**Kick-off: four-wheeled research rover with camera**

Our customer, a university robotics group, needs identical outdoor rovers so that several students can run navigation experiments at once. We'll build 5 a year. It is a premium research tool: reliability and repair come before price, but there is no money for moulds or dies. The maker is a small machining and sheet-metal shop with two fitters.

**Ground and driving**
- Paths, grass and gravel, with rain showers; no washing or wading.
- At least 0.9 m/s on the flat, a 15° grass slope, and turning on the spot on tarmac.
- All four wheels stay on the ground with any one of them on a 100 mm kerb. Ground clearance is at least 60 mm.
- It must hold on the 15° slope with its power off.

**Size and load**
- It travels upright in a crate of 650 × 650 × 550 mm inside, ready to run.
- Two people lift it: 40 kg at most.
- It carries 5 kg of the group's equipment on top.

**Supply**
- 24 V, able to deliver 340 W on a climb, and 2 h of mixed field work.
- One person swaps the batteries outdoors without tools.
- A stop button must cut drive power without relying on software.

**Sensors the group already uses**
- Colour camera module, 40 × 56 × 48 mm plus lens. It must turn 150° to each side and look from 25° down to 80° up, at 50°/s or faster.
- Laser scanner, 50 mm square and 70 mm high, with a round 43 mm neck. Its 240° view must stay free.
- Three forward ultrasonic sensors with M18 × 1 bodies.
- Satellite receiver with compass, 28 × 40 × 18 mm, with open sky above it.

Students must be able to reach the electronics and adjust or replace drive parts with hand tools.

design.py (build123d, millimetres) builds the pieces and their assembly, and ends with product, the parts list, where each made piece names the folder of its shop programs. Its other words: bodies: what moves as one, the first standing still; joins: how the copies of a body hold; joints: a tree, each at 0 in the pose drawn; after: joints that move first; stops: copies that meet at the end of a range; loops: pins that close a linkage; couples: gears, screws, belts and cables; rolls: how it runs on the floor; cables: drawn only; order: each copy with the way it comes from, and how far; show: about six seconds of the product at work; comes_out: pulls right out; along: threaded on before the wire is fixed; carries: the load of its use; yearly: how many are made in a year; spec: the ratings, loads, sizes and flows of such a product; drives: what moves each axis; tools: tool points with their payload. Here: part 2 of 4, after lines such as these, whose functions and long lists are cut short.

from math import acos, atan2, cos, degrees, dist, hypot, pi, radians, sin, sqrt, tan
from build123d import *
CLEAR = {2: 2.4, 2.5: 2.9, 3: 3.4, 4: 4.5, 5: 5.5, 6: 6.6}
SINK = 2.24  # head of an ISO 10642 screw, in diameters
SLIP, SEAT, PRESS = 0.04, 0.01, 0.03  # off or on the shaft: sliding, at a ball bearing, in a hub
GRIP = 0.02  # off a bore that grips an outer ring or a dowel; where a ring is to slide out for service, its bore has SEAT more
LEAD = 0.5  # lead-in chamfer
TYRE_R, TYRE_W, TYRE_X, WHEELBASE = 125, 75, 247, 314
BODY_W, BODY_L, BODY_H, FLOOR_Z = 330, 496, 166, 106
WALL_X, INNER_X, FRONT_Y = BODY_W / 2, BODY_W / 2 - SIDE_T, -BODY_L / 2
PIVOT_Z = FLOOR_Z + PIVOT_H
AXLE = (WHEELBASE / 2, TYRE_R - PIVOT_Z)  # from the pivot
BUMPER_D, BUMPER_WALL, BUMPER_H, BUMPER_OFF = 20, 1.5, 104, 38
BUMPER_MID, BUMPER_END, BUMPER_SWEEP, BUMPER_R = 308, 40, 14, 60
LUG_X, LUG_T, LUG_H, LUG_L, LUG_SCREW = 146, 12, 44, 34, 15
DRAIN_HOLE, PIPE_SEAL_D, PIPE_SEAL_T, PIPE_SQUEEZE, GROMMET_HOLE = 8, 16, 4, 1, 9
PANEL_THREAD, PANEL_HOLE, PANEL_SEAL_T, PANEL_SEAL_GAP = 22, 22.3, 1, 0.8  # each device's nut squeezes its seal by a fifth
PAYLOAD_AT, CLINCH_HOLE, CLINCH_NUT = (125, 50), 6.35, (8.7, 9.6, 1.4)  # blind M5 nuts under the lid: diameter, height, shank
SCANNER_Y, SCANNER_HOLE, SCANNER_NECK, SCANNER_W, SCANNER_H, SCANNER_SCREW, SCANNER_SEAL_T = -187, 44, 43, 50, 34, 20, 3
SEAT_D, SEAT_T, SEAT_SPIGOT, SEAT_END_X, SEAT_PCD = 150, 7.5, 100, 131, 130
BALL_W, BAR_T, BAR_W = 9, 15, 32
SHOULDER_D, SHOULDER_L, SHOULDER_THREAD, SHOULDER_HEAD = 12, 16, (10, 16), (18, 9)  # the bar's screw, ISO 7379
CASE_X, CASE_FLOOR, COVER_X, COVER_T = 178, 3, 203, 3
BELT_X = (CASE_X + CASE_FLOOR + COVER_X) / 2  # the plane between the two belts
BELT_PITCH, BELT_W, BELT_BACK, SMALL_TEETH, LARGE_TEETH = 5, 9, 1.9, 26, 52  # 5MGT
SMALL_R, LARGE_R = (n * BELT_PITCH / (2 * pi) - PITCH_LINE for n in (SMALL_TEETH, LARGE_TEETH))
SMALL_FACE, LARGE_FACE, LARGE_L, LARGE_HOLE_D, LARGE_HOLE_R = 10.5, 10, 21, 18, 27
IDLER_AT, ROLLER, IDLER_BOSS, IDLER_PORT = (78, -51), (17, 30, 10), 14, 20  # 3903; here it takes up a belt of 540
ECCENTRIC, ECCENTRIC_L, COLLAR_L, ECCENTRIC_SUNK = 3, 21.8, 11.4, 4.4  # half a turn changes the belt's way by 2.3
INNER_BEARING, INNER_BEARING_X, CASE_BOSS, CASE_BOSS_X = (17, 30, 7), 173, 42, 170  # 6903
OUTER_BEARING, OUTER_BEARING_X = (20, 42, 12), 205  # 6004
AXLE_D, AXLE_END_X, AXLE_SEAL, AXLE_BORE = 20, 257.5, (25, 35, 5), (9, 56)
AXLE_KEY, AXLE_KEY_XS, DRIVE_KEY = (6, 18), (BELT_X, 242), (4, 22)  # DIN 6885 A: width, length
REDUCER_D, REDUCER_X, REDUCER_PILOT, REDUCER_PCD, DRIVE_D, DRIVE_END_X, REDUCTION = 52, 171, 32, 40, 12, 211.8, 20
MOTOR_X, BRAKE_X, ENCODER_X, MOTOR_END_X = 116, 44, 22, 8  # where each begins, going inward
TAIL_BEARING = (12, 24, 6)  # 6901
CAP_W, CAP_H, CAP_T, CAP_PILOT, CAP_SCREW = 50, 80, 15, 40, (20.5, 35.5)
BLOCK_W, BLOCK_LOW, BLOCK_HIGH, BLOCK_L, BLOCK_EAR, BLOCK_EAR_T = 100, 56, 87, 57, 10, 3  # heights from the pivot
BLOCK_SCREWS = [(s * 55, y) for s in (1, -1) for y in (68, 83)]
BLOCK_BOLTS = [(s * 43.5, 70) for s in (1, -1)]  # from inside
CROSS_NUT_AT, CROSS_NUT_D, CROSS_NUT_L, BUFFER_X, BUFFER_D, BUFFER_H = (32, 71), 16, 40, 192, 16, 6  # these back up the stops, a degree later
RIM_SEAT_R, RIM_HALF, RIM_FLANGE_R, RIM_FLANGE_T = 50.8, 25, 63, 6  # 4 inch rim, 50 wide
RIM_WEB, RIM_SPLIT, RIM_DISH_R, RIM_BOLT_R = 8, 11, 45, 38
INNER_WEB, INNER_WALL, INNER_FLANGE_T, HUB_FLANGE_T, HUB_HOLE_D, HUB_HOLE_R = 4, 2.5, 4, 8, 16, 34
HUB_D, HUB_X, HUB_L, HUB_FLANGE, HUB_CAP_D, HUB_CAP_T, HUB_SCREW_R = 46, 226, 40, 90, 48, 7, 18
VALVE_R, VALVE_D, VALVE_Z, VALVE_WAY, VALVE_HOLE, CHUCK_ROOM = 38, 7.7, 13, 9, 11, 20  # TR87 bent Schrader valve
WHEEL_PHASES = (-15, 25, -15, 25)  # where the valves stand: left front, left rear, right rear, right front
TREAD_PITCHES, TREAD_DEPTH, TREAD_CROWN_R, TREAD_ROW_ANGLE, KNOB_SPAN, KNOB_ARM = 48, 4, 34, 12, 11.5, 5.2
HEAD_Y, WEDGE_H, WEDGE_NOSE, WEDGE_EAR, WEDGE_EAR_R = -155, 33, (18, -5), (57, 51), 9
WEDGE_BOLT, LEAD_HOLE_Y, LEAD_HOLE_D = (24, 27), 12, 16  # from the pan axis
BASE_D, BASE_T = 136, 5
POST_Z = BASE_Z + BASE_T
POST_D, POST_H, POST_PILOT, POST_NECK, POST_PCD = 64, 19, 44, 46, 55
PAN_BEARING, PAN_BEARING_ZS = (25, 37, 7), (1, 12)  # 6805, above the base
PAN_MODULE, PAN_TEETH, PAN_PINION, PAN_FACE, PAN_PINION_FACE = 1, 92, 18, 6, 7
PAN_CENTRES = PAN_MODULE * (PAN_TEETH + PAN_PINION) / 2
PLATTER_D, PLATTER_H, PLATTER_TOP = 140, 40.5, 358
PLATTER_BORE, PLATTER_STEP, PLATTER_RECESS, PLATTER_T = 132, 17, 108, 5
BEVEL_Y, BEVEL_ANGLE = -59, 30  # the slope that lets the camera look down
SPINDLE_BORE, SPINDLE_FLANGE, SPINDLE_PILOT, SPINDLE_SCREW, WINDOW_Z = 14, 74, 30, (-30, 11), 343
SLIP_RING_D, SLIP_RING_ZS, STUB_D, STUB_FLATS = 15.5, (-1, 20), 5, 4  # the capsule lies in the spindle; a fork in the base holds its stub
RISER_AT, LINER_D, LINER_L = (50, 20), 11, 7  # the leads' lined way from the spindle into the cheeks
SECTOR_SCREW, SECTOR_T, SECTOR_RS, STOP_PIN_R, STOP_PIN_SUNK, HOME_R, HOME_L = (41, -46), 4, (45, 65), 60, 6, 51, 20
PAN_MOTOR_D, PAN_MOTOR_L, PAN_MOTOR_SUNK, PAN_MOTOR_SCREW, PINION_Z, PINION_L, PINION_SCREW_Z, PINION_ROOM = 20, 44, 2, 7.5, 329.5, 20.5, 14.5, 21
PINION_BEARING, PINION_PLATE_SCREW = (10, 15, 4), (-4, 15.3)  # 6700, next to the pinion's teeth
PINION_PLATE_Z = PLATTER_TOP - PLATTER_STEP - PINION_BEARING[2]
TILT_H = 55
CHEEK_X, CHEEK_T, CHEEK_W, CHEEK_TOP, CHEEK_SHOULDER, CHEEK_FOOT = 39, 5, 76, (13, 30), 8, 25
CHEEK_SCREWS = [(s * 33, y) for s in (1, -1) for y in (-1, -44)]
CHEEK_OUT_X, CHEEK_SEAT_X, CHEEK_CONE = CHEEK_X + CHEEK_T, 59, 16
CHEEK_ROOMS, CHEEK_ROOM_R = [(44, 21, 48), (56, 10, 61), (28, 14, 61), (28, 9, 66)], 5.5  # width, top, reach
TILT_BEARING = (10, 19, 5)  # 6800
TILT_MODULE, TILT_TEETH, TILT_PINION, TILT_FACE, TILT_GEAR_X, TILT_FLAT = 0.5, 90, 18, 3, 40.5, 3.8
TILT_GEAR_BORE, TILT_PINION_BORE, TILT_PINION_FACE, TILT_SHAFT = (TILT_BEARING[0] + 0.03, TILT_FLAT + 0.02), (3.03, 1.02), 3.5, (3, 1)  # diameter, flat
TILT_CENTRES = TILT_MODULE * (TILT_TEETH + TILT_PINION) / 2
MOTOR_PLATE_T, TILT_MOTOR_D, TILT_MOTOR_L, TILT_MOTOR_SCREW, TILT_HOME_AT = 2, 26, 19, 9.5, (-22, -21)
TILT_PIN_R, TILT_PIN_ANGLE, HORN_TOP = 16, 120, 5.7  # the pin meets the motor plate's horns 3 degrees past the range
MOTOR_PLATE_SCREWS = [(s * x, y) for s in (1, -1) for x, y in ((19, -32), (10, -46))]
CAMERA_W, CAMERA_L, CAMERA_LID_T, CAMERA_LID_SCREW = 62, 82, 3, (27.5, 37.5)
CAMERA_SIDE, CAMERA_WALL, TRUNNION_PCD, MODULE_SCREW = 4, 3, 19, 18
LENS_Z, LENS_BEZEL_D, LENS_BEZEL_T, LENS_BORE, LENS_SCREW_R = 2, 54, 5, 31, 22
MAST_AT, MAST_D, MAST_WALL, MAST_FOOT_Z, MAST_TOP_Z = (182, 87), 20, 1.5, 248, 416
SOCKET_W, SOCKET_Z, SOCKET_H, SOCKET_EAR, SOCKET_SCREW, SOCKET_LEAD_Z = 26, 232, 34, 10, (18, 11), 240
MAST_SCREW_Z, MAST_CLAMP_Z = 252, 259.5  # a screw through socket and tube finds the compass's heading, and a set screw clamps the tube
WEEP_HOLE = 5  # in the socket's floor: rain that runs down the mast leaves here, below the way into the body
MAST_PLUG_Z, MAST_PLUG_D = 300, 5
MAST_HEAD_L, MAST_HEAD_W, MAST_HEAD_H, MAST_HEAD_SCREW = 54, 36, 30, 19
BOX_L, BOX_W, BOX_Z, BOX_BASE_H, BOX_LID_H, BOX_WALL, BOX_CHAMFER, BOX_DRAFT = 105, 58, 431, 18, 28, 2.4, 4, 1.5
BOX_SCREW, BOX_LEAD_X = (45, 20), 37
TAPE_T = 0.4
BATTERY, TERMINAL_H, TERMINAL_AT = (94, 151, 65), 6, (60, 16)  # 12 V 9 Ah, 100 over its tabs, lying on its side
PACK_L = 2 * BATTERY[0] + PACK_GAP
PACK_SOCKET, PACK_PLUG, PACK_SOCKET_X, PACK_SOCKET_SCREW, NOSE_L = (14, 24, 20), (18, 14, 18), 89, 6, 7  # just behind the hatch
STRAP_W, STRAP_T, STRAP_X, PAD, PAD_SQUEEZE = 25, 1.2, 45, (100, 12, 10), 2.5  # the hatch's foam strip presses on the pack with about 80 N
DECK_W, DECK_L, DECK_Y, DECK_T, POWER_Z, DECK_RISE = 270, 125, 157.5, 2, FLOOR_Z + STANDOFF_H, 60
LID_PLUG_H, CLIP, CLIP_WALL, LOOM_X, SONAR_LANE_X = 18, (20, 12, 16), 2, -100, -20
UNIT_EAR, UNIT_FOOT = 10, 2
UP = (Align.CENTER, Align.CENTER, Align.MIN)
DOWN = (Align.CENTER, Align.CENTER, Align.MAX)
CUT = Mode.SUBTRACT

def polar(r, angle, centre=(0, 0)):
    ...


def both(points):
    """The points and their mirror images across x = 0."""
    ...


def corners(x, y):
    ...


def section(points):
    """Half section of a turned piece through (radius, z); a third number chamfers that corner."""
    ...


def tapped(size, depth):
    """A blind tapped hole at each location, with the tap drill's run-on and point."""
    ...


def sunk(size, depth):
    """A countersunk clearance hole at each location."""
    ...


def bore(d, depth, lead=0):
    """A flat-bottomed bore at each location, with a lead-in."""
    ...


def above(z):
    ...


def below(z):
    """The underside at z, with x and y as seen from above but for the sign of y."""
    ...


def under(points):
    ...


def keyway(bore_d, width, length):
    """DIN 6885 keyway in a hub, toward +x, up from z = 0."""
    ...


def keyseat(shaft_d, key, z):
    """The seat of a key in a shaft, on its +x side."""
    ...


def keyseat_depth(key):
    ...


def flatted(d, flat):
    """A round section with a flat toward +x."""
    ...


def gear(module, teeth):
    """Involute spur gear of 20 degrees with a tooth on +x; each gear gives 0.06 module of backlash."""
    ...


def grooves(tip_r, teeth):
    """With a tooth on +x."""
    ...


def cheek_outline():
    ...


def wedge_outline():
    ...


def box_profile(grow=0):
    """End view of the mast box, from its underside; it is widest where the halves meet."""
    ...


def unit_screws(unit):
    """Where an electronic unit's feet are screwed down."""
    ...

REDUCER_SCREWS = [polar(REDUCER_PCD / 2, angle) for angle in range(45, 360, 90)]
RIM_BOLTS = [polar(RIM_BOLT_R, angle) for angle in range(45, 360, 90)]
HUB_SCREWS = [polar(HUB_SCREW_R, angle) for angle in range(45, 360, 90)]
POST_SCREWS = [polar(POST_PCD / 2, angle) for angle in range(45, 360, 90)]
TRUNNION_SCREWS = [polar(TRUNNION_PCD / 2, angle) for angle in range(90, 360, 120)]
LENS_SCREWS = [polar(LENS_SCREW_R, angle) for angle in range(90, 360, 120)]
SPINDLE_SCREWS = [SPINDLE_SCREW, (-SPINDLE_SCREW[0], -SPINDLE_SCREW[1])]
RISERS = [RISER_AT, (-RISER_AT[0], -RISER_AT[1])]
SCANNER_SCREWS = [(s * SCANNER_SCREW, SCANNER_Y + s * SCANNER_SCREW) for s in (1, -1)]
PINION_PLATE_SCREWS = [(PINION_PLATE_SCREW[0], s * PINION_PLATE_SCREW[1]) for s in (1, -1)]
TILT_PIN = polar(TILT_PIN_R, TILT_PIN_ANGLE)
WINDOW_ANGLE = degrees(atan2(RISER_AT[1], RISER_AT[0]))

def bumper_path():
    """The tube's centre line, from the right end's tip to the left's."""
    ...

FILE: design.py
def make_drive_cap():
    """The outboard bearing of the reducer's shaft floats in it. Sealed with liquid gasket."""
    with BuildPart() as cap:
        with BuildSketch():
            RectangleRounded(CAP_W, CAP_H, 4)
        extrude(amount=CAP_T)
        chamfer(cap.edges().group_by(Axis.Z)[-1], LEAD)
        Cylinder((CAP_PILOT - SLIP) / 2, 1.5, align=DOWN)
        with Locations(below(-1.5)):
            bore(TAIL_BEARING[1] + SEAT, CAP_T - 2, LEAD)
        with BuildSketch():
            with Locations((0, 29), (0, -29)):
                RectangleRounded(32, 14, 5.5)
        extrude(amount=CAP_T - 3, mode=CUT)
        with Locations(corners(*CAP_SCREW)):
            Hole(CLEAR[3] / 2)
    return cap.part


def make_small_pulley():
    top = SMALL_FACE + 1.5
    with BuildPart() as pulley:
        revolve(section([(DRIVE_D / 2, 0, 0.3), (SMALL_R, 0), (SMALL_R, SMALL_FACE), (SMALL_R + 2.5, SMALL_FACE, 0.3), (SMALL_R + 2.5, top, 0.3), (DRIVE_D / 2, top, 0.3)]), Axis.Z)
        extrude(Sketch(grooves(SMALL_R, SMALL_TEETH)), SMALL_FACE, dir=(0, 0, 1), mode=CUT)
        keyway(DRIVE_D, DRIVE_KEY[0], top)
    return pulley.part


def make_large_pulley():
    flange = LARGE_FACE + 1.2
    with BuildPart() as pulley:
        revolve(section([(AXLE_D / 2, 0, LEAD), (LARGE_R, 0), (LARGE_R, LARGE_FACE), (LARGE_R + 2.5, LARGE_FACE, 0.3), (LARGE_R + 2.5, flange, 0.3),
                         (17, flange), (17, LARGE_L, LEAD), (AXLE_D / 2, LARGE_L, LEAD)]), Axis.Z)
        extrude(Sketch(grooves(LARGE_R, LARGE_TEETH)), LARGE_FACE, dir=(0, 0, 1), mode=CUT)
        with PolarLocations(LARGE_HOLE_R, 6, 30):
            Hole(LARGE_HOLE_D / 2)
        keyway(AXLE_D, AXLE_KEY[0], LARGE_L)
    return pulley.part


def make_pulley_spacer():
    with BuildPart() as spacer:
        revolve(section([(6.1, 0), (7.75, 0), (7.75, 2), (6.1, 2)]), Axis.Z)
    return spacer.part


def make_eccentric():
    """Through the cover's port, a pin in its small hole turns it to tension the belt, and its screw is clamped. It fits either way round, for the inner or the outer belt."""
    seat, collar = (ROLLER[0] + SEAT) / 2, ROLLER[0] / 2 + 2
    with BuildPart() as eccentric:
        revolve(section([(0, 0), (collar, 0, 0.3), (collar, COLLAR_L), (seat, COLLAR_L), (seat, ECCENTRIC_L, 0.3), (0, ECCENTRIC_L)]), Axis.Z)
        with Locations(below(0), above(ECCENTRIC_L)), Locations((ECCENTRIC, 0)):
            bore(8, ECCENTRIC_SUNK)
        for d, x in ((CLEAR[4], ECCENTRIC), (3, -4.5)):
            with Locations((x, 0)):
                Hole(d / 2)
    return eccentric.part


def make_axle():
    """z = 0 is its inner end."""
    z = lambda x: x - INNER_BEARING_X
    small, pulley, seat, hub = (INNER_BEARING[0] + SEAT) / 2, (AXLE_D + PRESS) / 2, (AXLE_D + SEAT) / 2, (AXLE_D - SLIP) / 2
    collar, past, end = z(BELT_X + LARGE_L / 2), z(OUTER_BEARING_X + OUTER_BEARING[2]), z(AXLE_END_X)
    with BuildPart() as axle:
        revolve(section([(0, 0), (small, 0, LEAD), (small, INNER_BEARING[2]), (pulley, INNER_BEARING[2], LEAD), (pulley, collar), (13, collar), (13, z(OUTER_BEARING_X)),
                         (seat, z(OUTER_BEARING_X)), (seat, past), (hub, past + 1), (hub, end, LEAD), (0, end)]), Axis.Z)
        for x in AXLE_KEY_XS:
            keyseat(AXLE_D + 0.1, AXLE_KEY, z(x))
        with Locations(above(end)):
            tapped(6, 15)
        with Locations(below(0)):
            bore(*AXLE_BORE)
    return axle.part


def make_seal_sleeve():
    length = HUB_X - OUTER_BEARING_X - OUTER_BEARING[2]
    with BuildPart() as sleeve:
        revolve(section([(AXLE_D / 2 + 0.03, 0, 0.3), (AXLE_SEAL[0] / 2, 0, LEAD), (AXLE_SEAL[0] / 2, length, 0.3), (AXLE_D / 2 + 0.03, length)]), Axis.Z)
    return sleeve.part


def make_stop_block():
    """From the pivot's axis on the side wall."""
    height, middle = BLOCK_HIGH - BLOCK_LOW, (BLOCK_HIGH + BLOCK_LOW) / 2
    with BuildPart() as block:
        with BuildSketch():
            with Locations((0, middle)):
                RectangleRounded(BLOCK_W, height, 1)
        extrude(amount=BLOCK_L)
        chamfer(block.edges().group_by(Axis.Z)[-1], LEAD)
        with BuildSketch():
            with Locations((0, middle)):
                RectangleRounded(BLOCK_W + 2 * BLOCK_EAR, height, 4)
        extrude(amount=BLOCK_EAR_T)
        Cylinder(SEAT_D / 2 + 1.5, CASE_X + 1 - WALL_X, align=UP, mode=CUT)
        with Locations(BLOCK_SCREWS):
            Hole(CLEAR[3] / 2)
        with Locations(below(0)), Locations(under(BLOCK_BOLTS)):
            tapped(5, 12)
        with Locations(above(BLOCK_L)), Locations(both([CROSS_NUT_AT])):
            bore(CROSS_NUT_D, CROSS_NUT_L)
        with Locations(Plane.XZ.offset(-BLOCK_LOW)), Locations(both([(CROSS_NUT_AT[0], BUFFER_X - WALL_X)])):
            bore(CLEAR[6], CROSS_NUT_AT[1] - BLOCK_LOW)
        with BuildSketch(Plane.XZ.offset(-BLOCK_LOW)):
            with Locations((0, 35)):
                RectangleRounded(40, 34, 7)
        extrude(amount=4 - height, mode=CUT)
    return block.part


def make_cross_nut():
    r = (CROSS_NUT_D - SLIP) / 2
    with BuildPart() as nut:
        revolve(section([(0, 0), (r, 0, LEAD), (r, CROSS_NUT_L, 0.3), (0, CROSS_NUT_L)]), Axis.Z)
        with Locations(Plane.XZ), Locations((0, BUFFER_X - WALL_X - BLOCK_L + CROSS_NUT_L)):
            Hole(6 / 2)
    return nut.part


# ---- Wheels
def make_hub():
    web = TYRE_X + RIM_SPLIT - INNER_WEB - HUB_X
    r, floor = (HUB_D - SLIP) / 2, AXLE_END_X + 0.5 - HUB_X
    with BuildPart() as hub:
        revolve(section([(AXLE_D / 2, 0, LEAD), (17, 0, LEAD), (17, web - HUB_FLANGE_T), (HUB_FLANGE / 2, web - HUB_FLANGE_T, LEAD), (HUB_FLANGE / 2, web, LEAD), (r, web), (r, HUB_L, LEAD),
                         (13.5, HUB_L, 0.3), (13.5, floor), (AXLE_D / 2, floor)]), Axis.Z)
        keyway(AXLE_D, AXLE_KEY[0], floor)
        with Locations(RIM_BOLTS):
            Hole(5 / 2)
        with PolarLocations(HUB_HOLE_R, 4):
            Hole(HUB_HOLE_D / 2)
        with Locations(above(HUB_L)), Locations(HUB_SCREWS):
            tapped(4, 7)
    return hub.part


def valve_way():
    with BuildSketch(above(VALVE_Z)) as sketch:
        SlotCenterPoint((RIM_SEAT_R, 0), (VALVE_R, 0), VALVE_WAY)
    extrude(sketch.sketch, VALVE_WAY / 2, both=True, mode=CUT)


def make_outer_rim():
    """z = 0 is the tyre's middle; the valve lies in a groove between the halves, and a scallop in the dish takes the pump's chuck."""
    face, floor = RIM_HALF + RIM_FLANGE_T, RIM_SPLIT + RIM_WEB
    with BuildPart() as rim:
        revolve(section([(HUB_D / 2, RIM_SPLIT, LEAD), (RIM_SEAT_R, RIM_SPLIT, LEAD), (RIM_SEAT_R, RIM_HALF), (RIM_FLANGE_R, RIM_HALF, 1.5), (RIM_FLANGE_R, face, 2),
                         (RIM_DISH_R + 2, face, 1.5), (RIM_DISH_R, floor), (HUB_D / 2, floor)]), Axis.Z)
        with Locations(above(floor)), Locations(RIM_BOLTS):
            sunk(5, RIM_WEB)
        with Locations(above(face)), Locations((VALVE_R, 0)):
            bore(CHUCK_ROOM, face - floor)
            Hole(VALVE_HOLE / 2)
        valve_way()
    return rim.part


def make_inner_rim():
    face, floor, dish = -RIM_HALF - INNER_FLANGE_T, RIM_SPLIT - INNER_WEB, RIM_SEAT_R - INNER_WALL
    with BuildPart() as rim:
        revolve(section([(HUB_D / 2, RIM_SPLIT), (RIM_SEAT_R, RIM_SPLIT, LEAD), (RIM_SEAT_R, -RIM_HALF), (RIM_FLANGE_R, -RIM_HALF, 1.5), (RIM_FLANGE_R, face, 1.5),
                         (dish, face, 1.5), (dish, floor), (HUB_D / 2, floor, LEAD)]), Axis.Z)
        with Locations(RIM_BOLTS):
            Hole(CLEAR[5] / 2)
        valve_way()
    return rim.part


def make_hub_cap():
    """Screws in its two small tapped holes lift it from the hub."""
    with BuildPart() as cap:
        revolve(section([(0, 1.5), (10, 1.5), (10, 0), (HUB_CAP_D / 2, 0, 0.3), (HUB_CAP_D / 2, HUB_CAP_T, 0.8), (0, HUB_CAP_T)]), Axis.Z)
        with Locations(HUB_SCREWS):
            Hole(CLEAR[4] / 2)
        with Locations(both([(HUB_SCREW_R, 0)])):
            Hole(3 / 2)
    return cap.part


# ---- Camera head
def make_wedge():
    """Stands in the scanner's blind sector."""
    with BuildPart() as wedge:
        extrude(wedge_outline(), WEDGE_H)
        with BuildSketch():
            with Locations((0, 24.5)):
                RectangleRounded(26, 55, 7)
            with Locations(both([(31, 45)])):
                Circle(10)
        extrude(amount=WEDGE_H, mode=CUT)
        with Locations(both([WEDGE_BOLT])):
            Hole(CLEAR[5] / 2)
        with Locations(above(WEDGE_H)), Locations(both([WEDGE_EAR])):
            tapped(4, 9)
    return wedge.part


def make_head_base():
    with BuildPart() as base:
        with BuildSketch() as outline:
            Circle(BASE_D / 2)
            add(wedge_outline())
            fillet([v for v in outline.vertices() if abs(hypot(v.X, v.Y) - BASE_D / 2) < 0.1 and v.Y > 1], 8)
        extrude(amount=BASE_T)
        with Locations(above(BASE_T)):
            bore(POST_PILOT, 3, 0.3)
            with Locations((0, -HOME_R)):
                bore(6.1, 3)
        with BuildSketch():  # the slip ring's plug passes the window, and its stub lies in the fork
            with Locations((0, LEAD_HOLE_Y + 1)):
                RectangleRounded(14, 12, 3)
            SlotCenterPoint((0, 4), (0, -1), STUB_FLATS + 0.1)
        extrude(amount=BASE_T, mode=CUT)
        for d, places in ((5, both([WEDGE_BOLT])), (CLEAR[4], both([WEDGE_EAR])), (4 - GRIP, [(0, STOP_PIN_R)])):
            with Locations(places):
                Hole(d / 2)
        with Locations(below(0)), Locations(POST_SCREWS):
            sunk(3, BASE_T)
    return base.part


def make_pan_post():
    r, pilot, neck, step = (PAN_BEARING[1] - GRIP) / 2, (POST_PILOT - SLIP) / 2, (POST_NECK - SLIP) / 2, POST_H - PAN_FACE
    low, high = PAN_BEARING_ZS[0] + PAN_BEARING[2], PAN_BEARING_ZS[1]
    with BuildPart() as post:
        revolve(section([(r, -2, LEAD), (pilot, -2, LEAD), (pilot, 0), (POST_D / 2, 0, 0.3), (POST_D / 2, step, 0.3), (neck, step), (neck, POST_H, LEAD),
                         (r, POST_H, LEAD), (r, high), (r - 1.5, high), (r - 1.5, low), (r, low)]), Axis.Z)
        with Locations(POST_SCREWS):
            Hole(CLEAR[3] / 2)
    return post.part


def make_pan_gear():
    with BuildPart() as wheel:
        extrude(gear(PAN_MODULE, PAN_TEETH), PAN_FACE, dir=(0, 0, 1))
        with Locations(below(0)):
            bore(POST_NECK, PAN_FACE, LEAD)
        with Locations(POST_SCREWS):
            Hole(3 / 2)
    return wheel.part


def make_pan_pinion():
    """Its hub runs in a ball bearing 6 above the mesh, which takes two thirds of the tooth force off the gearmotor's shaft."""
    hub = (PINION_BEARING[0] + SEAT) / 2
    with BuildPart() as pinion:
        extrude(gear(PAN_MODULE, PAN_PINION), PAN_PINION_FACE, dir=(0, 0, 1))
        revolve(section([(0, 0), (hub + 0.7, 0), (hub + 0.7, PINION_PLATE_Z - PINION_Z), (hub, PINION_PLATE_Z - PINION_Z), (hub, PINION_L, 0.3), (0, PINION_L)]), Axis.Z)
        with Locations(above(PINION_L)):
            bore(4, PINION_L, 0.3)
        with Locations(Plane.YZ.offset(hub)), Locations((0, PINION_SCREW_Z)):
            bore(3, hub)
    return pinion.part


def make_pinion_plate():
    """Its bearing centres it on the pinion's hub before its screws are tightened."""
    r, ear = PINION_BEARING[1] / 2 + 2.5, 4.5
    with BuildPart() as plate:
        with BuildSketch() as outline:
            Circle(r)
            for at in PINION_PLATE_SCREWS:
                SlotCenterPoint((at[0] / 2, at[1] / 2), at, 2 * ear)
            fillet([v for v in outline.vertices() if abs(hypot(v.X, v.Y) - r) < 0.01 and abs(v.Y) > 1], 3)
        extrude(amount=PINION_BEARING[2])
        Hole((PINION_BEARING[1] + GRIP) / 2)
        with Locations(PINION_PLATE_SCREWS):
            Hole(CLEAR[4] / 2)
    return plate.part


def make_spindle():
    """z = 0 is level with the base's top; the slip ring's leads leave it by two windows."""
    r, ceiling, pilot = (PAN_BEARING[0] - SEAT) / 2, PLATTER_TOP - PLATTER_T - POST_Z, (SPINDLE_PILOT - SLIP) / 2
    clip, seat = PAN_BEARING_ZS[0], SLIP_RING_D / 2 + 0.05
    with BuildPart() as spindle:
        revolve(section([(SPINDLE_BORE / 2, SLIP_RING_ZS[1]), (seat, SLIP_RING_ZS[1]), (seat, -2, LEAD), (r, -2, LEAD), (r, clip - 1.3), (11.95, clip - 1.3), (11.95, clip), (r, clip), (r, POST_H), (14.25, POST_H),
                         (14.25, ceiling - 4), (SPINDLE_FLANGE / 2, ceiling - 4, 0.3), (SPINDLE_FLANGE / 2, ceiling, 0.3), (pilot, ceiling), (pilot, ceiling + 1.3, 0.3),
                         (SPINDLE_BORE / 2, ceiling + 1.3)]), Axis.Z)
        with Locations(SPINDLE_SCREWS):
            Hole(4 / 2)
        with Locations(Plane((0, 0, WINDOW_Z - POST_Z), z_dir=polar(1, WINDOW_ANGLE))):
            Hole(LINER_D / 2)
    return spindle.part


def make_pan_spacer():
    r, length = PAN_BEARING[0] / 2, PAN_BEARING_ZS[1] - PAN_BEARING_ZS[0] - PAN_BEARING[2]
    with BuildPart() as spacer:
        revolve(section([(r + 0.1, 0), (r + 1.8, 0), (r + 1.8, length), (r + 0.1, length)]), Axis.Z)
    return spacer.part


def make_platter():
    """z = 0 is its top."""
    r, bore_r, recess_r = PLATTER_D / 2, PLATTER_BORE / 2, PLATTER_RECESS / 2
    with BuildPart() as platter:
        revolve(section([(0, 0), (r, 0, 0.3), (r, -PLATTER_H, LEAD), (bore_r, -PLATTER_H, 0.3), (bore_r, -PLATTER_STEP), (recess_r, -PLATTER_STEP), (recess_r, -PLATTER_T),
                         (SPINDLE_PILOT / 2, -PLATTER_T, 0.3), (SPINDLE_PILOT / 2, 1.5 - PLATTER_T), (0, 1.5 - PLATTER_T)]), Axis.Z)
        split(bisect_by=Plane((0, BEVEL_Y, 0), z_dir=(0, *polar(1, -BEVEL_ANGLE))))
        with Locations((-PAN_CENTRES, 0)):
            bore(PAN_MOTOR_D + 0.5, PAN_MOTOR_SUNK)
            Hole(7 / 2)
            with Locations((0, PAN_MOTOR_SCREW), (0, -PAN_MOTOR_SCREW)):
                Hole(CLEAR[2.5] / 2)
            with Locations(below(-PLATTER_STEP)):
                bore(PINION_ROOM, PLATTER_STEP - PLATTER_T)
                with Locations(PINION_PLATE_SCREWS):
                    tapped(4, 7.5)
        with Locations(RISERS):
            Hole(LINER_D / 2)
        with Locations(below(-PLATTER_STEP)), Locations(under([(0, -STOP_PIN_R)])):
            bore(4 - GRIP, STOP_PIN_SUNK + 0.5)
        with Locations(corners(CHEEK_X + CHEEK_T / 2, CHEEK_FOOT)):
            Hole(CLEAR[3] / 2)
        with Locations(SPINDLE_SCREWS):
            sunk(4, PLATTER_T)
        with Locations(both([SECTOR_SCREW])):
            sunk(3, PLATTER_STEP)
    return platter.part


def make_stop_sector():
    """Steadies the pan's stop pin and carries its home switch."""
    with BuildPart() as sector:
        with BuildSketch() as outline:
            with BuildLine():
                for r in SECTOR_RS:
                    CenterArc((0, 0), r, -138, 96)
                for angle in (-138, -42):
                    Line(*(polar(r, angle) for r in SECTOR_RS))
            make_face()
            fillet(outline.vertices(), 2)
        extrude(amount=SECTOR_T, dir=(0, 0, 1))
        for d, places in ((3, both([SECTOR_SCREW])), (4 + GRIP, [(0, -STOP_PIN_R)]), (5, [(0, -HOME_R)])):
            with Locations(places):
                Hole(d / 2)
    return sector.part


def make_cheek_plate():
    """From the tilt axis on its inner face; the gears lie in the pocket outside."""
    boss = TILT_BEARING[2]
    with BuildPart() as plate:
        extrude(cheek_outline(), CHEEK_T)
        Cylinder(13, boss, align=DOWN)
        with BuildSketch(above(1)):
            Circle(TILT_CENTRES - 2.5)
            with Locations((0, 1 - TILT_CENTRES)):
                RectangleRounded(28, 16, 3.5)
        extrude(amount=CHEEK_T, mode=CUT)
        with Locations(below(-boss)):
            bore(TILT_BEARING[1] - GRIP, boss, 0.3)
        Hole(16 / 2)
        with Locations(CHEEK_SCREWS + MOTOR_PLATE_SCREWS):
            Hole(3 / 2)
        with Locations(TILT_HOME_AT):
            Hole(5 / 2)
        with Locations(Plane.XZ.offset(TILT_H)), Locations(both([(CHEEK_FOOT, CHEEK_T / 2)])):
            tapped(3, 7)
    return plate.part


def make_cheek_cover():
    """From the tilt axis where it crosses the pan axis: the outside is turned about the pan axis."""
    r, top = PLATTER_D / 2, CHEEK_TOP[1]
    with BuildPart() as cover:
        with BuildSketch(Plane.XY):
            Polygon((0, -TILT_H - 1), (r, -TILT_H - 1), (r, top - CHEEK_CONE), (r - CHEEK_CONE - 1, top + 1), (0, top + 1), align=None)
        revolve(axis=Axis.Y)
        with BuildSketch(above(CHEEK_OUT_X)):
            add(cheek_outline())
        extrude(amount=r, mode=Mode.INTERSECT)
        for width, high, reach in CHEEK_ROOMS:
            with BuildSketch(above(CHEEK_OUT_X)):
                with Locations((0, high)):
                    RectangleRounded(width, 2 * TILT_H, CHEEK_ROOM_R, align=(Align.CENTER, Align.MAX))
            extrude(amount=reach - CHEEK_OUT_X, mode=CUT)
        with Locations(above(r)), Locations(CHEEK_SCREWS):
            bore(6, r - CHEEK_SEAT_X)
            bore(CLEAR[3], r)
    return cover.part


def make_motor_plate():
    """Its two horns are the tilt's end stops."""
    half = [(15, -50), (23.5, -36), (23.5, HORN_TOP), (10, HORN_TOP), (10, -10)]
    with BuildPart() as plate:
        with BuildSketch() as outline:
            Polygon(*half, *[(-x, y) for x, y in half[::-1]], align=None)
            fillet(outline.vertices(), 3)
        extrude(amount=MOTOR_PLATE_T)
        for d, places in ((CLEAR[3], MOTOR_PLATE_SCREWS), (7, [(0, -TILT_CENTRES)]), (CLEAR[2], both([(TILT_MOTOR_SCREW, -TILT_CENTRES)]))):
            with Locations(places):
                Hole(d / 2)
    return plate.part


def make_tilt_gear():
    with BuildPart() as wheel:
        extrude(gear(TILT_MODULE, TILT_TEETH), TILT_FACE, dir=(0, 0, 1))
        extrude(flatted(*TILT_GEAR_BORE), TILT_FACE, mode=CUT)
        with Locations(TILT_PIN):
            Hole((3 - GRIP) / 2)
    return wheel.part


def make_tilt_pinion():
    with BuildPart() as pinion:
        extrude(gear(TILT_MODULE, TILT_PINION), TILT_PINION_FACE, dir=(0, 0, 1))
        extrude(flatted(*TILT_PINION_BORE), TILT_PINION_FACE, mode=CUT)
    return pinion.part


def make_trunnion():
    """z = 0 lies on the camera box."""
    z = lambda x: x - CAMERA_W / 2
    r, seat, clip = (TILT_BEARING[0] - SEAT) / 2, z(CHEEK_X - TILT_BEARING[2]), z(TILT_GEAR_X + TILT_FACE)
    with BuildPart() as trunnion:
        revolve(section([(2.75, -3, 0.3), (r - 0.015, -3, 0.3), (r - 0.015, 0), (13, 0), (13, seat - 0.5), (6.25, seat - 0.5), (6.25, seat), (r, seat), (r, clip),
                         (4, clip), (4, clip + 1.1), (r, clip + 1.1), (r, clip + 3, 0.3), (2.75, clip + 3, 0.3)]), Axis.Z)
        with Locations((TILT_FLAT, 0, z(TILT_GEAR_X))):
            Box(5, 12, 10, align=(Align.MIN, Align.CENTER, Align.MIN), mode=CUT)
        with Locations(above(seat - 0.5)), Locations(TRUNNION_SCREWS):
            sunk(2.5, seat - 0.5)
    return trunnion.part


def make_camera_box():
    """About the tilt axis; the lens looks toward -y."""
    half, top = CAMERA_W / 2, CAMERA_W / 2 - CAMERA_LID_T
    with BuildPart() as box:
        with BuildSketch(above(-half)):
            RectangleRounded(CAMERA_W, CAMERA_L, 1.5)
        extrude(amount=half + top)
        with BuildSketch(above(CAMERA_WALL - half)):
            RectangleRounded(CAMERA_W - 2 * CAMERA_SIDE, CAMERA_L - 2 * CAMERA_WALL, 9.5)
        extrude(amount=CAMERA_W, mode=CUT)
        with Locations(above(top)), Locations(corners(*CAMERA_LID_SCREW)):
            tapped(2.5, 7)
        with Locations(Plane.XZ.offset(CAMERA_L / 2)), Locations((0, LENS_Z)):
            bore(LENS_BORE - 2, CAMERA_WALL)
            with Locations(LENS_SCREWS):
                bore(3, CAMERA_WALL + 2)
        for s in (1, -1):
            with Locations(Plane((s * half, 0, 0), x_dir=(0, s, 0), z_dir=(s, 0, 0))):
                bore(TILT_BEARING[0], CAMERA_SIDE)
                with Locations(TRUNNION_SCREWS):
                    bore(2.5, CAMERA_SIDE)
                if s < 0:
                    with Locations(TILT_HOME_AT):
                        bore(6.1, 3)
        with Locations(below(-half)), Locations((0, MODULE_SCREW), (0, -MODULE_SCREW)):
            sunk(3, CAMERA_WALL)
    return box.part


def make_camera_lid():
    """Sealed with liquid gasket."""
    with BuildPart() as lid:
        with BuildSketch():
            RectangleRounded(CAMERA_W, CAMERA_L, 1.5)
        extrude(amount=CAMERA_LID_T)
        with Locations(above(CAMERA_LID_T)), Locations(corners(*CAMERA_LID_SCREW)):
            sunk(2.5, CAMERA_LID_T)
    return lid.part


def make_lens_bezel():
    with BuildPart() as bezel:
        revolve(section([(17.25, 0), (LENS_BEZEL_D / 2, 0), (LENS_BEZEL_D / 2, LENS_BEZEL_T, 0.6), (LENS_BORE / 2, LENS_BEZEL_T, 0.6), (LENS_BORE / 2, 3.2), (17.25, 3.2)]), Axis.Z)
        with Locations(above(LENS_BEZEL_T)), Locations(LENS_SCREWS):
            bore(6, 3)
            bore(CLEAR[3], LENS_BEZEL_T)
    return bezel.part

# ---- Mast
def make_mast_socket():
    """About the mast's axis, from its underside."""
    wall = WALL_X - MAST_AT[0]
    with BuildPart() as socket:
        with BuildSketch():
            Circle(SOCKET_W / 2)
            Rectangle(-wall, SOCKET_W, align=(Align.MAX, Align.CENTER))
            with Locations((wall, 0)):
                Rectangle(BLOCK_EAR_T, SOCKET_W + 2 * SOCKET_EAR, align=(Align.MIN, Align.CENTER))
        extrude(amount=SOCKET_H)
        with Locations(above(SOCKET_H)):
            bore(MAST_D + 0.1, SOCKET_Z + SOCKET_H - MAST_FOOT_Z, LEAD)
            bore(14, SOCKET_H - 3)
        Hole(WEEP_HOLE / 2)
        with Locations(Plane((wall, 0, 0), x_dir=(0, -1, 0), z_dir=(-1, 0, 0))):
            with Locations((0, SOCKET_LEAD_Z - SOCKET_Z)):
                bore(GROMMET_HOLE, -wall)
            with Locations([(y, SOCKET_H / 2 + z) for y, z in corners(*SOCKET_SCREW)]):
                bore(CLEAR[3], BLOCK_EAR_T)
        for size, z in ((3, MAST_SCREW_Z), (4, MAST_CLAMP_Z)):
            with Locations(Plane((0, SOCKET_W / 2, z - SOCKET_Z), z_dir=(0, 1, 0))):
                bore(size, SOCKET_W / 2)
    return socket.part


def make_mast_tube():
    with BuildPart() as tube:
        Cylinder(MAST_D / 2, MAST_TOP_Z - MAST_FOOT_Z, align=UP)
        Hole(MAST_D / 2 - MAST_WALL)
        with Locations(Plane((0, MAST_D / 2, MAST_SCREW_Z - MAST_FOOT_Z), z_dir=(0, 1, 0))):
            bore(3.1, MAST_D / 2)
        with Locations(Plane((0, -MAST_D / 2, MAST_PLUG_Z - MAST_FOOT_Z), z_dir=(0, -1, 0))):
            bore(MAST_PLUG_D, MAST_D / 2)
    return tube.part


def make_mast_head():
    """Hangs from the box's underside, at z = 0."""
    with BuildPart() as head:
        with BuildSketch(Plane.YZ) as outline:
            Rectangle(MAST_HEAD_W, MAST_HEAD_H, align=(Align.CENTER, Align.MAX))
            fillet(outline.sketch_local.vertices().group_by(Axis.Y)[0], MAST_HEAD_W / 2 - 4)
        extrude(amount=MAST_HEAD_L / 2, both=True)
        with Locations(below(-MAST_HEAD_H)):
            bore(MAST_D + 0.3, MAST_TOP_Z - BOX_Z + MAST_HEAD_H)
            bore(14, MAST_HEAD_H - 3)
        with Locations(Plane.YZ.offset(MAST_HEAD_L / 2)), Locations((0, -9)):
            bore(8, MAST_HEAD_L / 2)
        with Locations(both([(MAST_HEAD_SCREW, 10)])):
            bore(2.3, 10)
    return head.part


def make_box_half(lid):
    top = BOX_BASE_H + BOX_LID_H
    with BuildPart() as half:
        with BuildSketch(Plane.YZ):
            Polygon(*box_profile(), align=None)
        extrude(amount=BOX_L / 2, both=True)
        chamfer(half.edges().filter_by(Axis.Y), 2)
        with BuildPart(mode=CUT):
            with BuildSketch(Plane.YZ):
                Polygon(*box_profile(-BOX_WALL), align=None)
            extrude(amount=BOX_L / 2 - BOX_WALL, both=True)
            with Locations(corners(BOX_SCREW[0], BOX_SCREW[1] + 2)):
                Box(11, 14, top, align=UP, mode=CUT)
        split(bisect_by=above(BOX_BASE_H), keep=Keep.TOP if lid else Keep.BOTTOM)
        if lid:
            with Locations(below(BOX_BASE_H)), Locations(corners(*BOX_SCREW)):
                bore(2.3, 12)
        else:
            with Locations(below(0)), Locations(corners(*BOX_SCREW)):
                bore(6.2, BOX_BASE_H - 4)
                bore(CLEAR[3], BOX_BASE_H)
            for d, places in ((CLEAR[3], both([(MAST_HEAD_SCREW, 10)])), (8, [(BOX_LEAD_X, 0)])):
                with Locations(places):
                    Hole(d / 2)
    return half.part


def make_box_base():
    return make_box_half(False)


def make_box_lid():
    return make_box_half(True)


# ---- Bought parts
def make_screw(kind, d, length):
    """ISO 4762 cap, ISO 7380 button, ISO 10642 countersunk, ISO 4026 set, or a pan-head tapping screw."""
    r = d / 2
    if kind == "cap":
        head_r, top = {2: 1.9, 2.5: 2.25, 3: 2.75, 4: 3.5, 5: 4.25, 6: 5}[d], d
        head = [(r, 0), (head_r, 0), (head_r, top, 0.1 * d)]
    elif kind == "sunk":
        top, head = 0, [(r, r - SINK * r), (SINK * r, 0)]
    elif kind == "set":
        top, head = 0, [(r, 0)]
    else:
        top, head = (0.55 if kind == "button" else 0.83) * d, [(r, 0), (1.9 * r, 0), (1.9 * r, 0.1 * d), (1.6 * r, 0.33 * d)]
        head.append((0.9 * r, top))
    with BuildPart() as screw:
        revolve(section([(0, -length), (r, -length, 0.12 * d), *head, (0, top)]), Axis.Z)
        with BuildSketch(above(top)):
            RegularPolygon({"cap": 0.41, "set": 0.25}.get(kind, 0.31) * d, 6, major_radius=False)
        extrude(amount=-0.42 * d, mode=CUT)
    return screw.part


def make_ring(inner, outer, height, z=0):
    """Washers, bearing rings, plain standoffs."""
    with BuildPart() as ring:
        with BuildSketch(above(z)):
            Circle(outer / 2)
            if inner:
                Circle(inner / 2, mode=CUT)
        extrude(amount=height)
    return ring.part


def make_bearing(size):
    """Inner and outer ring."""
    inner, outer, width = size
    parting = inner + 0.32 * (outer - inner)
    return make_ring(inner, parting, width), make_ring(parting + 0.5, outer, width)


def make_panel_seal():
    return make_ring(PANEL_THREAD, 28, PANEL_SEAL_T)


def make_nut(d, flats, height):
    with BuildPart() as nut:
        with BuildSketch():
            RegularPolygon(flats / 2, 6, major_radius=False)
            Circle(d / 2, mode=CUT)
        extrude(amount=height)
    return nut.part


def make_turned(points):
    with BuildPart() as part:
        revolve(section(points), Axis.Z)
    return part.part


def make_lip_seal(inner, outer, width):
    """As it is sold: a little over its bore, and its lip under its shaft."""
    r, big = inner / 2, outer / 2 + 0.1
    return make_turned([(big, 0), (big, width), (r + 1, width), (r - 0.3, 1), (r + 1, 0.5), (r + 2, width - 1.2), (big - 1.2, width - 1.2), (big - 1.2, 0)])


def make_grommet(inner, hole, length):
    """Its flange lies under z = 0."""
    r = hole / 2 + 0.15
    return make_turned([(inner / 2, -2), (hole / 2 + 2, -2), (hole / 2 + 2, 0), (r, 0), (r, length, LEAD), (inner / 2, length)])


def make_blanking_plug(hole, length):
    """Its thin head lies on z = 0."""
    return make_turned([(0, -length), (hole / 2 + 0.15, -length, LEAD), (hole / 2 + 0.15, 0), (hole / 2 + 1.5, 0), (hole / 2 + 1.5, 0.6, 0.3), (0, 0.6)])


def make_buffer(d, height, stud):
    return make_turned([(0, -height), (d / 2, -height, LEAD), (d / 2, 0), (3, 0), (3, stud, 0.6), (0, stud)])


def make_cable_clip():
    """Its pad lies on z = 0; the leads run along y."""
    with BuildPart() as clip:
        Box(*CLIP, align=UP)
        chamfer(clip.edges().filter_by(Axis.Y).group_by(Axis.Z)[-1], CLIP_WALL)
        with Locations((0, 0, CLIP[2] / 2)):
            Box(CLIP[0] - 2 * CLIP_WALL, CLIP[1], CLIP[2] - 2 * CLIP_WALL, mode=CUT)
    return clip.part


def nose(length, width, grow=0):
    """The section of a plug's nose; two cut corners key it."""
    with BuildSketch() as sketch:
        Rectangle(length - 5 + grow, width - 5 + grow)
        chamfer(sketch.vertices().group_by(Axis.X)[-1], 2)
    return sketch.sketch


def make_plug(length, width, height):
    """Its nose points down from z = 0."""
    with BuildPart() as plug:
        Box(length, width, height, align=UP)
        chamfer(plug.edges().group_by(Axis.Z)[-1], 2)
        extrude(nose(length, width, PRESS), -NOSE_L)
    return plug.part


def make_lid_socket(unit):
    with BuildPart() as socket:
        add(make_unit(unit))
        extrude(above(unit[4]) * nose(*unit[2:4]), -NOSE_L - 0.5, mode=CUT)
    return socket.part


def make_pack_socket():
    """Its mouth is toward -y."""
    _, length, height = PACK_SOCKET
    with BuildPart() as socket:
        Box(*PACK_SOCKET, align=UP)
        extrude(Plane((0, -length / 2, height / 2), x_dir=(0, 0, 1), z_dir=(0, -1, 0)) * nose(*PACK_PLUG[:2]), -NOSE_L - 0.5, mode=CUT)
        with Locations(below(0)), Locations((0, PACK_SOCKET_SCREW), (0, -PACK_SOCKET_SCREW)):
            bore(3, 3.3)
    return socket.part


def make_slip_ring():
    """z = 0 is level with the head base's top."""
    (low, high), r = SLIP_RING_ZS, STUB_D / 2 + 0.1
    return make_turned([(r, low), (SLIP_RING_D / 2, low), (SLIP_RING_D / 2, high, 0.3), (0, high), (0, high - 2), (r, high - 2)])


def make_slip_ring_stub():
    """z = 0 is level with the head base's top."""
    with BuildPart() as stub:
        add(make_ring(0, STUB_D, BASE_T + SLIP_RING_ZS[1] - 2.2, -BASE_T))
        with Locations(both([(STUB_D / 2 + STUB_FLATS / 2, 0)])), Locations((0, 0, SLIP_RING_ZS[0] - 1)):
            Box(STUB_D, STUB_D, BASE_T, align=DOWN, mode=CUT)
    return stub.part


def make_dowel(d, length):
    return make_turned([(0, 0), (d / 2, 0, d / 10), (d / 2, length, d / 10), (0, length)])


def make_clinch_nut():
    """M5, closed at the bottom; z = 0 is the sheet's underside, and the shank grips the sheet's hole."""
    d, height, shank = CLINCH_NUT
    return make_turned([(0, -height), (d / 2, -height, LEAD), (d / 2, 0), (CLINCH_HOLE / 2, 0), (CLINCH_HOLE / 2, shank), (2.5, shank), (2.5, 2 - height), (0, 2 - height)])


def make_clip(groove, outer, thickness, gap):
    with BuildPart() as clip:
        add(make_ring(groove, outer, thickness))
        Box(outer, gap, thickness, align=(Align.MIN, Align.CENTER, Align.MIN), mode=CUT)
    return clip.part


def make_o_ring(inner, cord):
    with BuildPart() as ring:
        Torus((inner + cord) / 2, cord / 2)
    return ring.part


def make_key(key, shaft_d):
    """As it lies in its shaft."""
    with BuildPart() as part:
        with BuildSketch(Plane((shaft_d / 2 - keyseat_depth(key), 0, 0), x_dir=(0, 0, 1), z_dir=(1, 0, 0))):
            SlotOverall(key[1], key[0])
        extrude(amount=key[0])
    return part.part


def make_tyre():
    """One pitch of the tread, repeated: seven staggered rows of cross-shaped blocks, and lugs that run down the shoulders."""
    side, step, centre = TYRE_W / 2, 360 / TREAD_PITCHES, (TYRE_R - TREAD_CROWN_R - 0.15, 0)
    floor = TREAD_CROWN_R - TREAD_DEPTH
    with BuildPart() as pitch:
        with BuildSketch(Plane.XZ):
            with BuildLine():
                ThreePointArc(polar(floor, 0, centre), polar(floor, 25, centre), polar(floor, 50, centre))
                Polyline(polar(floor, 50, centre), (103.5, 30.5), (103, 32.6), (100.5, 33.8), (99.5, 33.4))
                ThreePointArc((99.5, 33.4), (83, side), (RIM_FLANGE_R + 1, 31))
                Polyline((RIM_FLANGE_R + 1, 31), (RIM_FLANGE_R + 0.3, RIM_HALF), (RIM_SEAT_R, RIM_HALF), (RIM_SEAT_R, 18), (66, 21))
                ThreePointArc((66, 21), (86, side - 5), polar(floor - 4, 50, centre))
                Polyline(*(polar(r, angle, centre) for r, angle in ((floor - 4, 50), (floor - 4, 18), (floor - 4.5, 0), (floor, 0))))
            make_face()
            mirror(about=Plane.XZ)
        revolve(axis=Axis.Z, revolution_arc=step)
        for row in range(-3, 4):
            for angle in (step / 2,) if row % 2 else (0, step):
                with Locations(Rot(0, 0, angle) * Pos(centre) * Rot(0, 90 - row * TREAD_ROW_ANGLE, 0) * Pos(0, 0, TREAD_CROWN_R)):
                    Box(KNOB_SPAN, KNOB_ARM, TREAD_DEPTH + 1.5, align=DOWN)
                    Box(KNOB_ARM, KNOB_SPAN + 1, TREAD_DEPTH + 1.5, align=DOWN)
        for s in (1, -1):
            with BuildSketch(Plane.XZ.rotated((0, 0, step / 2))):
                Polygon(*[(r, s * z) for r, z in [(115.5, 23), (112, 27.5), (104.5, 31.5), (104, 28.5), (111, 20.5)][::s]], align=None)
            extrude(amount=4.5, both=True)
        revolve(section([(1, -TYRE_W), (2 * TYRE_R, -TYRE_W), (2 * TYRE_R, TYRE_W), (1, TYRE_W)]), Axis.Z, step, mode=Mode.INTERSECT)
    skin = [face for face in pitch.faces() if 0.01 < degrees(atan2(face.center().Y, face.center().X)) < step - 0.01]
    return Solid(Shell([Rot(0, 0, k * step) * face for k in range(TREAD_PITCHES) for face in skin]))


def make_inner_tube():
    """With its bent valve and the valve's cap. Inflated, it grips the rim."""
    with BuildPart() as tube:
        for wall, mode in ((0, Mode.ADD), (1, CUT)):
            with BuildSketch(Plane.XZ) as outline:
                half = [(RIM_SEAT_R - 0.2 + wall, 17.5 - wall), (67, 20.5 - wall), (80, 31 - wall), (94, 30.5 - wall), (107 - wall, 19.5), (115.3 - wall, 7.5)]
                Polygon(*[(r, -z) for r, z in half], *half[::-1], align=None)
            revolve(axis=Axis.Z, mode=mode)
        with Locations(Plane((VALVE_R, 0, VALVE_Z), z_dir=(1, 0, 0))):
            Cylinder(VALVE_D / 2 - 0.35, RIM_SEAT_R - VALVE_R + 0.6, align=UP)
        with Locations((VALVE_R, 0, VALVE_Z - VALVE_D / 2)):
            Cylinder(VALVE_D / 2, 15, align=UP)
        with Locations((VALVE_R, 0, RIM_SPLIT + RIM_WEB + 4)):
            Cylinder(4.75, 10, align=UP)
    return tube.part


def belt_loop(lift):
    """The belt's line that far off its tooth side: round both pulleys, and pressed in by the roller."""
    wheels = [((0, 0), SMALL_R + lift), (IDLER_AT, -(ROLLER[1] / 2 + BELT_BACK - lift)), (AXLE, LARGE_R + lift)]
    spans = []
    for (a, ra), (b, rb) in zip(wheels, wheels[1:] + wheels[:1]):
        normal = degrees(atan2(b[1] - a[1], b[0] - a[0]) - acos((ra - rb) / dist(a, b)))
        spans.append((polar(ra, normal, a), polar(rb, normal, b)))
    with BuildSketch() as sketch:
        with BuildLine():
            for before, span in zip(spans[-1:] + spans, spans):
                Line(*span)
                TangentArc(before[1], span[0], tangent=Vector(before[1]) - Vector(before[0]))
        make_face()
    return sketch.sketch


def make_belt():  # its teeth are left off
    with BuildPart() as belt:
        extrude(belt_loop(BELT_BACK), BELT_W, dir=(0, 0, 1))
        extrude(belt_loop(0), BELT_W, dir=(0, 0, 1), mode=CUT)
    return belt.part


def make_reducer():
    with BuildPart() as case:
        revolve(section([(3.2, MOTOR_X), (REDUCER_D / 2, MOTOR_X, LEAD), (REDUCER_D / 2, REDUCER_X, LEAD), (REDUCER_PILOT / 2 - 0.02, REDUCER_X), (REDUCER_PILOT / 2 - 0.02, REDUCER_X + 3, 0.3),
                         (7.7, REDUCER_X + 3), (7.7, 149.8), (3.2, 149.8)]), Axis.Z)
        with Locations(above(REDUCER_X)), Locations(REDUCER_SCREWS):
            bore(5, 10)
    return case.part


def make_reducer_shaft():
    shoulder = BELT_X - SMALL_FACE - 1.5
    with BuildPart() as shaft:
        revolve(section([(0, 150), (7.5, 150), (7.5, shoulder), (DRIVE_D / 2 - 0.005, shoulder), (DRIVE_D / 2 - 0.005, DRIVE_END_X, LEAD), (0, DRIVE_END_X)]), Axis.Z)
        keyseat(DRIVE_D, (DRIVE_KEY[0] - GRIP, DRIVE_KEY[1]), BELT_X)  # P9
        with Locations(above(DRIVE_END_X)):
            bore(4, 10)
    return shaft.part


def make_motor_stator():
    return make_turned([(3.2, BRAKE_X), (REDUCER_D / 2, BRAKE_X, 1), (REDUCER_D / 2, MOTOR_X, LEAD), (3.2, MOTOR_X), (3.2, MOTOR_X - 8), (13, MOTOR_X - 8), (13, BRAKE_X + 8), (3.2, BRAKE_X + 8)])


def make_motor_rotor():
    return make_turned([(0, MOTOR_END_X + 3), (3, MOTOR_END_X + 3), (3, BRAKE_X + 8.2), (12.5, BRAKE_X + 8.2), (12.5, MOTOR_X - 8.2), (3, MOTOR_X - 8.2), (3, 149.5), (0, 149.5)])


def make_rod_end():
    """SI 6: its shank points along +x."""
    with BuildPart() as eye:
        with BuildSketch(Plane.XY):
            Polygon((7, 0), (7, 3.3), (12, 5), (24, 5), (25, 6), (30, 6), (30, 3), (17, 3), (17, 0), align=None)
        revolve(axis=Axis.X)
        Cylinder(10, 6.75)
        Sphere(6.4, mode=CUT)
    return eye.part


def make_rod_ball():
    with BuildPart() as ball:
        Sphere(6.35)
        Box(14, 14, BALL_W, mode=Mode.INTERSECT)
        Hole(6.05 / 2)
    return ball.part


def make_shoulder_screw():
    """ISO 7379, 12 x 16, M10; z = 0 is its shoulder."""
    (d, length), (head_d, head_h) = SHOULDER_THREAD, SHOULDER_HEAD
    r, head, top = (SHOULDER_D - SLIP) / 2, SHOULDER_L, SHOULDER_L + head_h
    with BuildPart() as screw:
        revolve(section([(0, -length), (d / 2, -length, 0.8), (d / 2, 0), (r, 0), (r, head), (head_d / 2, head), (head_d / 2, top, 0.6), (0, top)]), Axis.Z)
        with BuildSketch(above(top)):
            RegularPolygon(3, 6, major_radius=False)
        extrude(amount=-5, mode=CUT)
    return screw.part


def make_spacer():
    with BuildPart() as spacer:
        with BuildSketch():
            RegularPolygon(3.5, 6, major_radius=False)
        extrude(amount=DECK_RISE)
        Cylinder(2, 8, align=DOWN)
        with Locations(above(DECK_RISE)):
            bore(4, 10)
    return spacer.part


def make_battery():
    with BuildPart() as battery:
        Box(*BATTERY, align=(Align.MIN, Align.CENTER, Align.CENTER))
        chamfer(battery.edges().filter_by(Axis.X), 2)
        with Locations([(BATTERY[0], TERMINAL_AT[0], s * TERMINAL_AT[1]) for s in (1, -1)]):
            Box(TERMINAL_H, 12, 6.3, align=(Align.MIN, Align.CENTER, Align.CENTER))
    return battery.part


def make_holder(size):
    with BuildPart() as holder:
        Box(*size)
        chamfer(holder.edges().filter_by(Axis.Y), 2)
    return holder.part


def make_strap():  # it closes on the pack's front, where its end is the pull tab; its overlap is left off
    """Lengthwise round both batteries."""
    with BuildPart() as strap:
        with BuildSketch(Plane.YZ):
            RectangleRounded(PACK_L + 2 * STRAP_T, BATTERY[2] + 2 * STRAP_T, STRAP_T)
            Rectangle(PACK_L, BATTERY[2], mode=CUT)
        extrude(amount=STRAP_W / 2, both=True)
    return strap.part


def make_unit(unit, fins=0):
    """A boxed electronic unit on a foot plate, with cooling fins or fuses along its top."""
    _, _, length, width, height, _ = unit
    with BuildPart() as box:
        Box(length, width, height, align=UP)
        chamfer(box.edges().filter_by(Axis.Z), 1.5)
        Box(length + 2 * UNIT_EAR, width - 4, UNIT_FOOT, align=UP)
        if fins:
            with Locations(above(height)), GridLocations(length / (fins + 1), 0, fins, 1):
                Box(length / (fins + 1) / 2, width / 2, 5, align=DOWN, mode=CUT)
        with Locations(unit_screws((0, 0, length, width, height, 0))):
            Hole(CLEAR[3] / 2)
    return box.part


def make_scanner():
    with BuildPart() as scanner:
        with BuildSketch():
            RectangleRounded(SCANNER_W, SCANNER_W, 3)
        extrude(amount=SCANNER_H)
        revolve(section([(0, SCANNER_H), (SCANNER_NECK / 2, SCANNER_H), (SCANNER_NECK / 2, 51, 0.6), (20.3, 51), (19.5, 70, 1.5), (0, 70)]), Axis.Z)
        with Locations(below(0)), Locations(under([(x, y - SCANNER_Y) for x, y in SCANNER_SCREWS])):
            bore(3, 6)
    return scanner.part


def make_sonar():
    """Its mesh lies in a shallow cup."""
    with BuildPart() as sonar:
        revolve(section([(0, -24), (9, -24, LEAD), (9, 1.5), (8, 1.5), (8, 0.5), (0, 0.5)]), Axis.Z)
        with Locations(above(0.5)), HexLocations(1.5, 3, 4):
            bore(1.8, 0.6)
    return sonar.part


def make_panel_device(top):
    """A 22 mm panel device with that outline above the panel."""
    return make_turned([(0, -24), (10, -24), (10, -10), (PANEL_THREAD / 2, -10), (PANEL_THREAD / 2, 0), *top, (0, top[-1][1])])


def make_antenna(lean, length, whip=0):
    """Screws onto an SMA socket; the blade leans toward -y from the knuckle."""
    knee = 31
    with BuildPart() as antenna:
        revolve(section([(3.175, 0), (6.5, 0), (6.5, 8), (5.8, 8), (5.8, 10), (6.5, 10), (6.5, knee - 5, 1), (0, knee - 5), (0, 8), (3.175, 8)]), Axis.Z)
        with Locations((0, 0, knee - 2)):
            Sphere(6.3)
            with Locations(Rot(lean, 0, 0)):
                blade = [(5.4, length - whip - 25), (3, length - whip)] if whip else []
                add(make_turned([(0, 0), (6, 0), (6.4, 7), *blade, (2.8, length, 1), (0, length)]))
    return antenna.part


def make_pan_motor():
    with BuildPart() as motor:
        revolve(section([(2.1, -2), (3.48, -2), (3.48, 0), (PAN_MOTOR_D / 2, 0), (PAN_MOTOR_D / 2, PAN_MOTOR_L, 1), (0, PAN_MOTOR_L), (0, 8), (2.1, 8)]), Axis.Z)
        with Locations(below(0)), Locations((0, PAN_MOTOR_SCREW), (0, -PAN_MOTOR_SCREW)):
            bore(2.5, 5)
    return motor.part


def make_pan_shaft():
    with BuildPart() as shaft:
        revolve(section([(0, -20), (1.99, -20, 0.3), (1.99, 7.9), (0, 7.9)]), Axis.Z)
        with Locations((1.5, 0, -4)):
            Box(2, 4, 20, align=(Align.MIN, Align.CENTER, Align.MAX), mode=CUT)
    return shaft.part


def make_tilt_motor():
    with BuildPart() as motor:
        revolve(section([(1.6, -1.5), (3.48, -1.5), (3.48, 0), (TILT_MOTOR_D / 2, 0), (TILT_MOTOR_D / 2, TILT_MOTOR_L, 1), (0, TILT_MOTOR_L), (0, 6), (1.6, 6)]), Axis.Z)
        with Locations(below(0)), Locations(both([(TILT_MOTOR_SCREW, 0)])):
            bore(2, 4)
    return motor.part


def make_tilt_shaft():
    with BuildPart() as shaft:
        extrude(flatted(*TILT_SHAFT), 5.7, both=True)
    return shaft.part


def make_camera_module():
    floor = CAMERA_WALL - CAMERA_W / 2
    with BuildPart() as module:
        with Locations((0, 3, floor)):
            Box(40, 56, 48, align=UP)
        with Locations(Plane((0, -25, LENS_Z), z_dir=(0, -1, 0))):
            add(make_turned([(0, 0), (14, 0), (14, 12), (11.5, 12), (9, 9), (8, 9), (8, 8), (4, 9.5), (0, 10)]))
        with Locations(below(floor)), Locations((0, MODULE_SCREW), (0, -MODULE_SCREW)):
            bore(3, 7)
    return module.part


def make_receiver():
    with BuildPart() as receiver:
        Box(28, 40, 12, align=UP)
        Box(20, 20, 18, align=UP)
    return receiver.part


def make_tape():
    """Wound round the mast box, and from it down round the mast head."""
    with BuildPart() as tape:
        for grow, mode in ((TAPE_T, Mode.ADD), (0, CUT)):
            outline = box_profile(grow)
            drape = [polar(MAST_HEAD_W / 2 - 3.7 + grow, angle, (4, MAST_HEAD_W / 2 - 4 - MAST_HEAD_H)) for angle in range(-90, -20, 15)]
            for points, x0, x1 in ((outline, -38, 32), (drape + outline[1:-1] + [(-y, z) for y, z in drape[::-1]], -24, 20)):
                with BuildSketch(Plane.YZ.offset(x0)):
                    Polygon(*points, align=None)
                extrude(amount=x1 - x0, mode=mode)
        Box(MAST_HEAD_L + 0.2, MAST_HEAD_W + 0.2, 4, mode=CUT)
        Cylinder(MAST_D / 2 + 0.2, 2 * MAST_HEAD_H, align=DOWN, mode=CUT)
    return tape.part


# ---- Places; the right side unit and the right cheek are the left ones turned half round
def facing(origin, x, z):
    return Plane(origin, x_dir=x, z_dir=z).location


def spread(frames, points, z=0, turn=Location()):
    return [frame * Pos(x, y, z) * turn for frame in frames for x, y in points]


def along(frames, *zs, turn=Location()):
    return [frame * Pos(0, 0, z) * turn for frame in frames for z in zs]


HANDS = (1, -1)
FLIP, UPRIGHT = Rot(180, 0, 0), Rot(-90, 0, 0)
WORLD = [Location()]
SIDES = [facing((0, 0, PIVOT_Z), (0, s, 0), (s, 0, 0)) for s in HANDS]
AXLES = [side * Pos(s * AXLE[0], AXLE[1]) for side in SIDES for s in (-1, 1)]
WHEELS = [axle * Rot(0, 0, phase) for axle, phase in zip(AXLES, WHEEL_PHASES)]
INNER_BELT = (True, False, True, False)
ECCENTRICS = [side * (Pos(s * IDLER_AT[0], IDLER_AT[1], CASE_X + CASE_FLOOR + ECCENTRIC_L * (s < 0)) * Rot(0, 180 * (s < 0), 0)) for side in SIDES for s in (-1, 1)]
FRONT = [facing((0, FRONT_Y, FLOOR_Z), (1, 0, 0), (0, -1, 0))]
LUGS = [facing((s * LUG_X, FRONT_Y, FLOOR_Z + BUMPER_H), (0, -1, 0), (-1, 0, 0)) for s in HANDS]
BUMPER = Pos(0, FRONT_Y - BUMPER_OFF, FLOOR_Z + BUMPER_H)
BUMPER_ENDS = [BUMPER * facing(bumper_path()[k], (0, 0, 1), polar(1, angle)) for k, angle in ((-1, BUMPER_SWEEP), (0, 180 - BUMPER_SWEEP))]
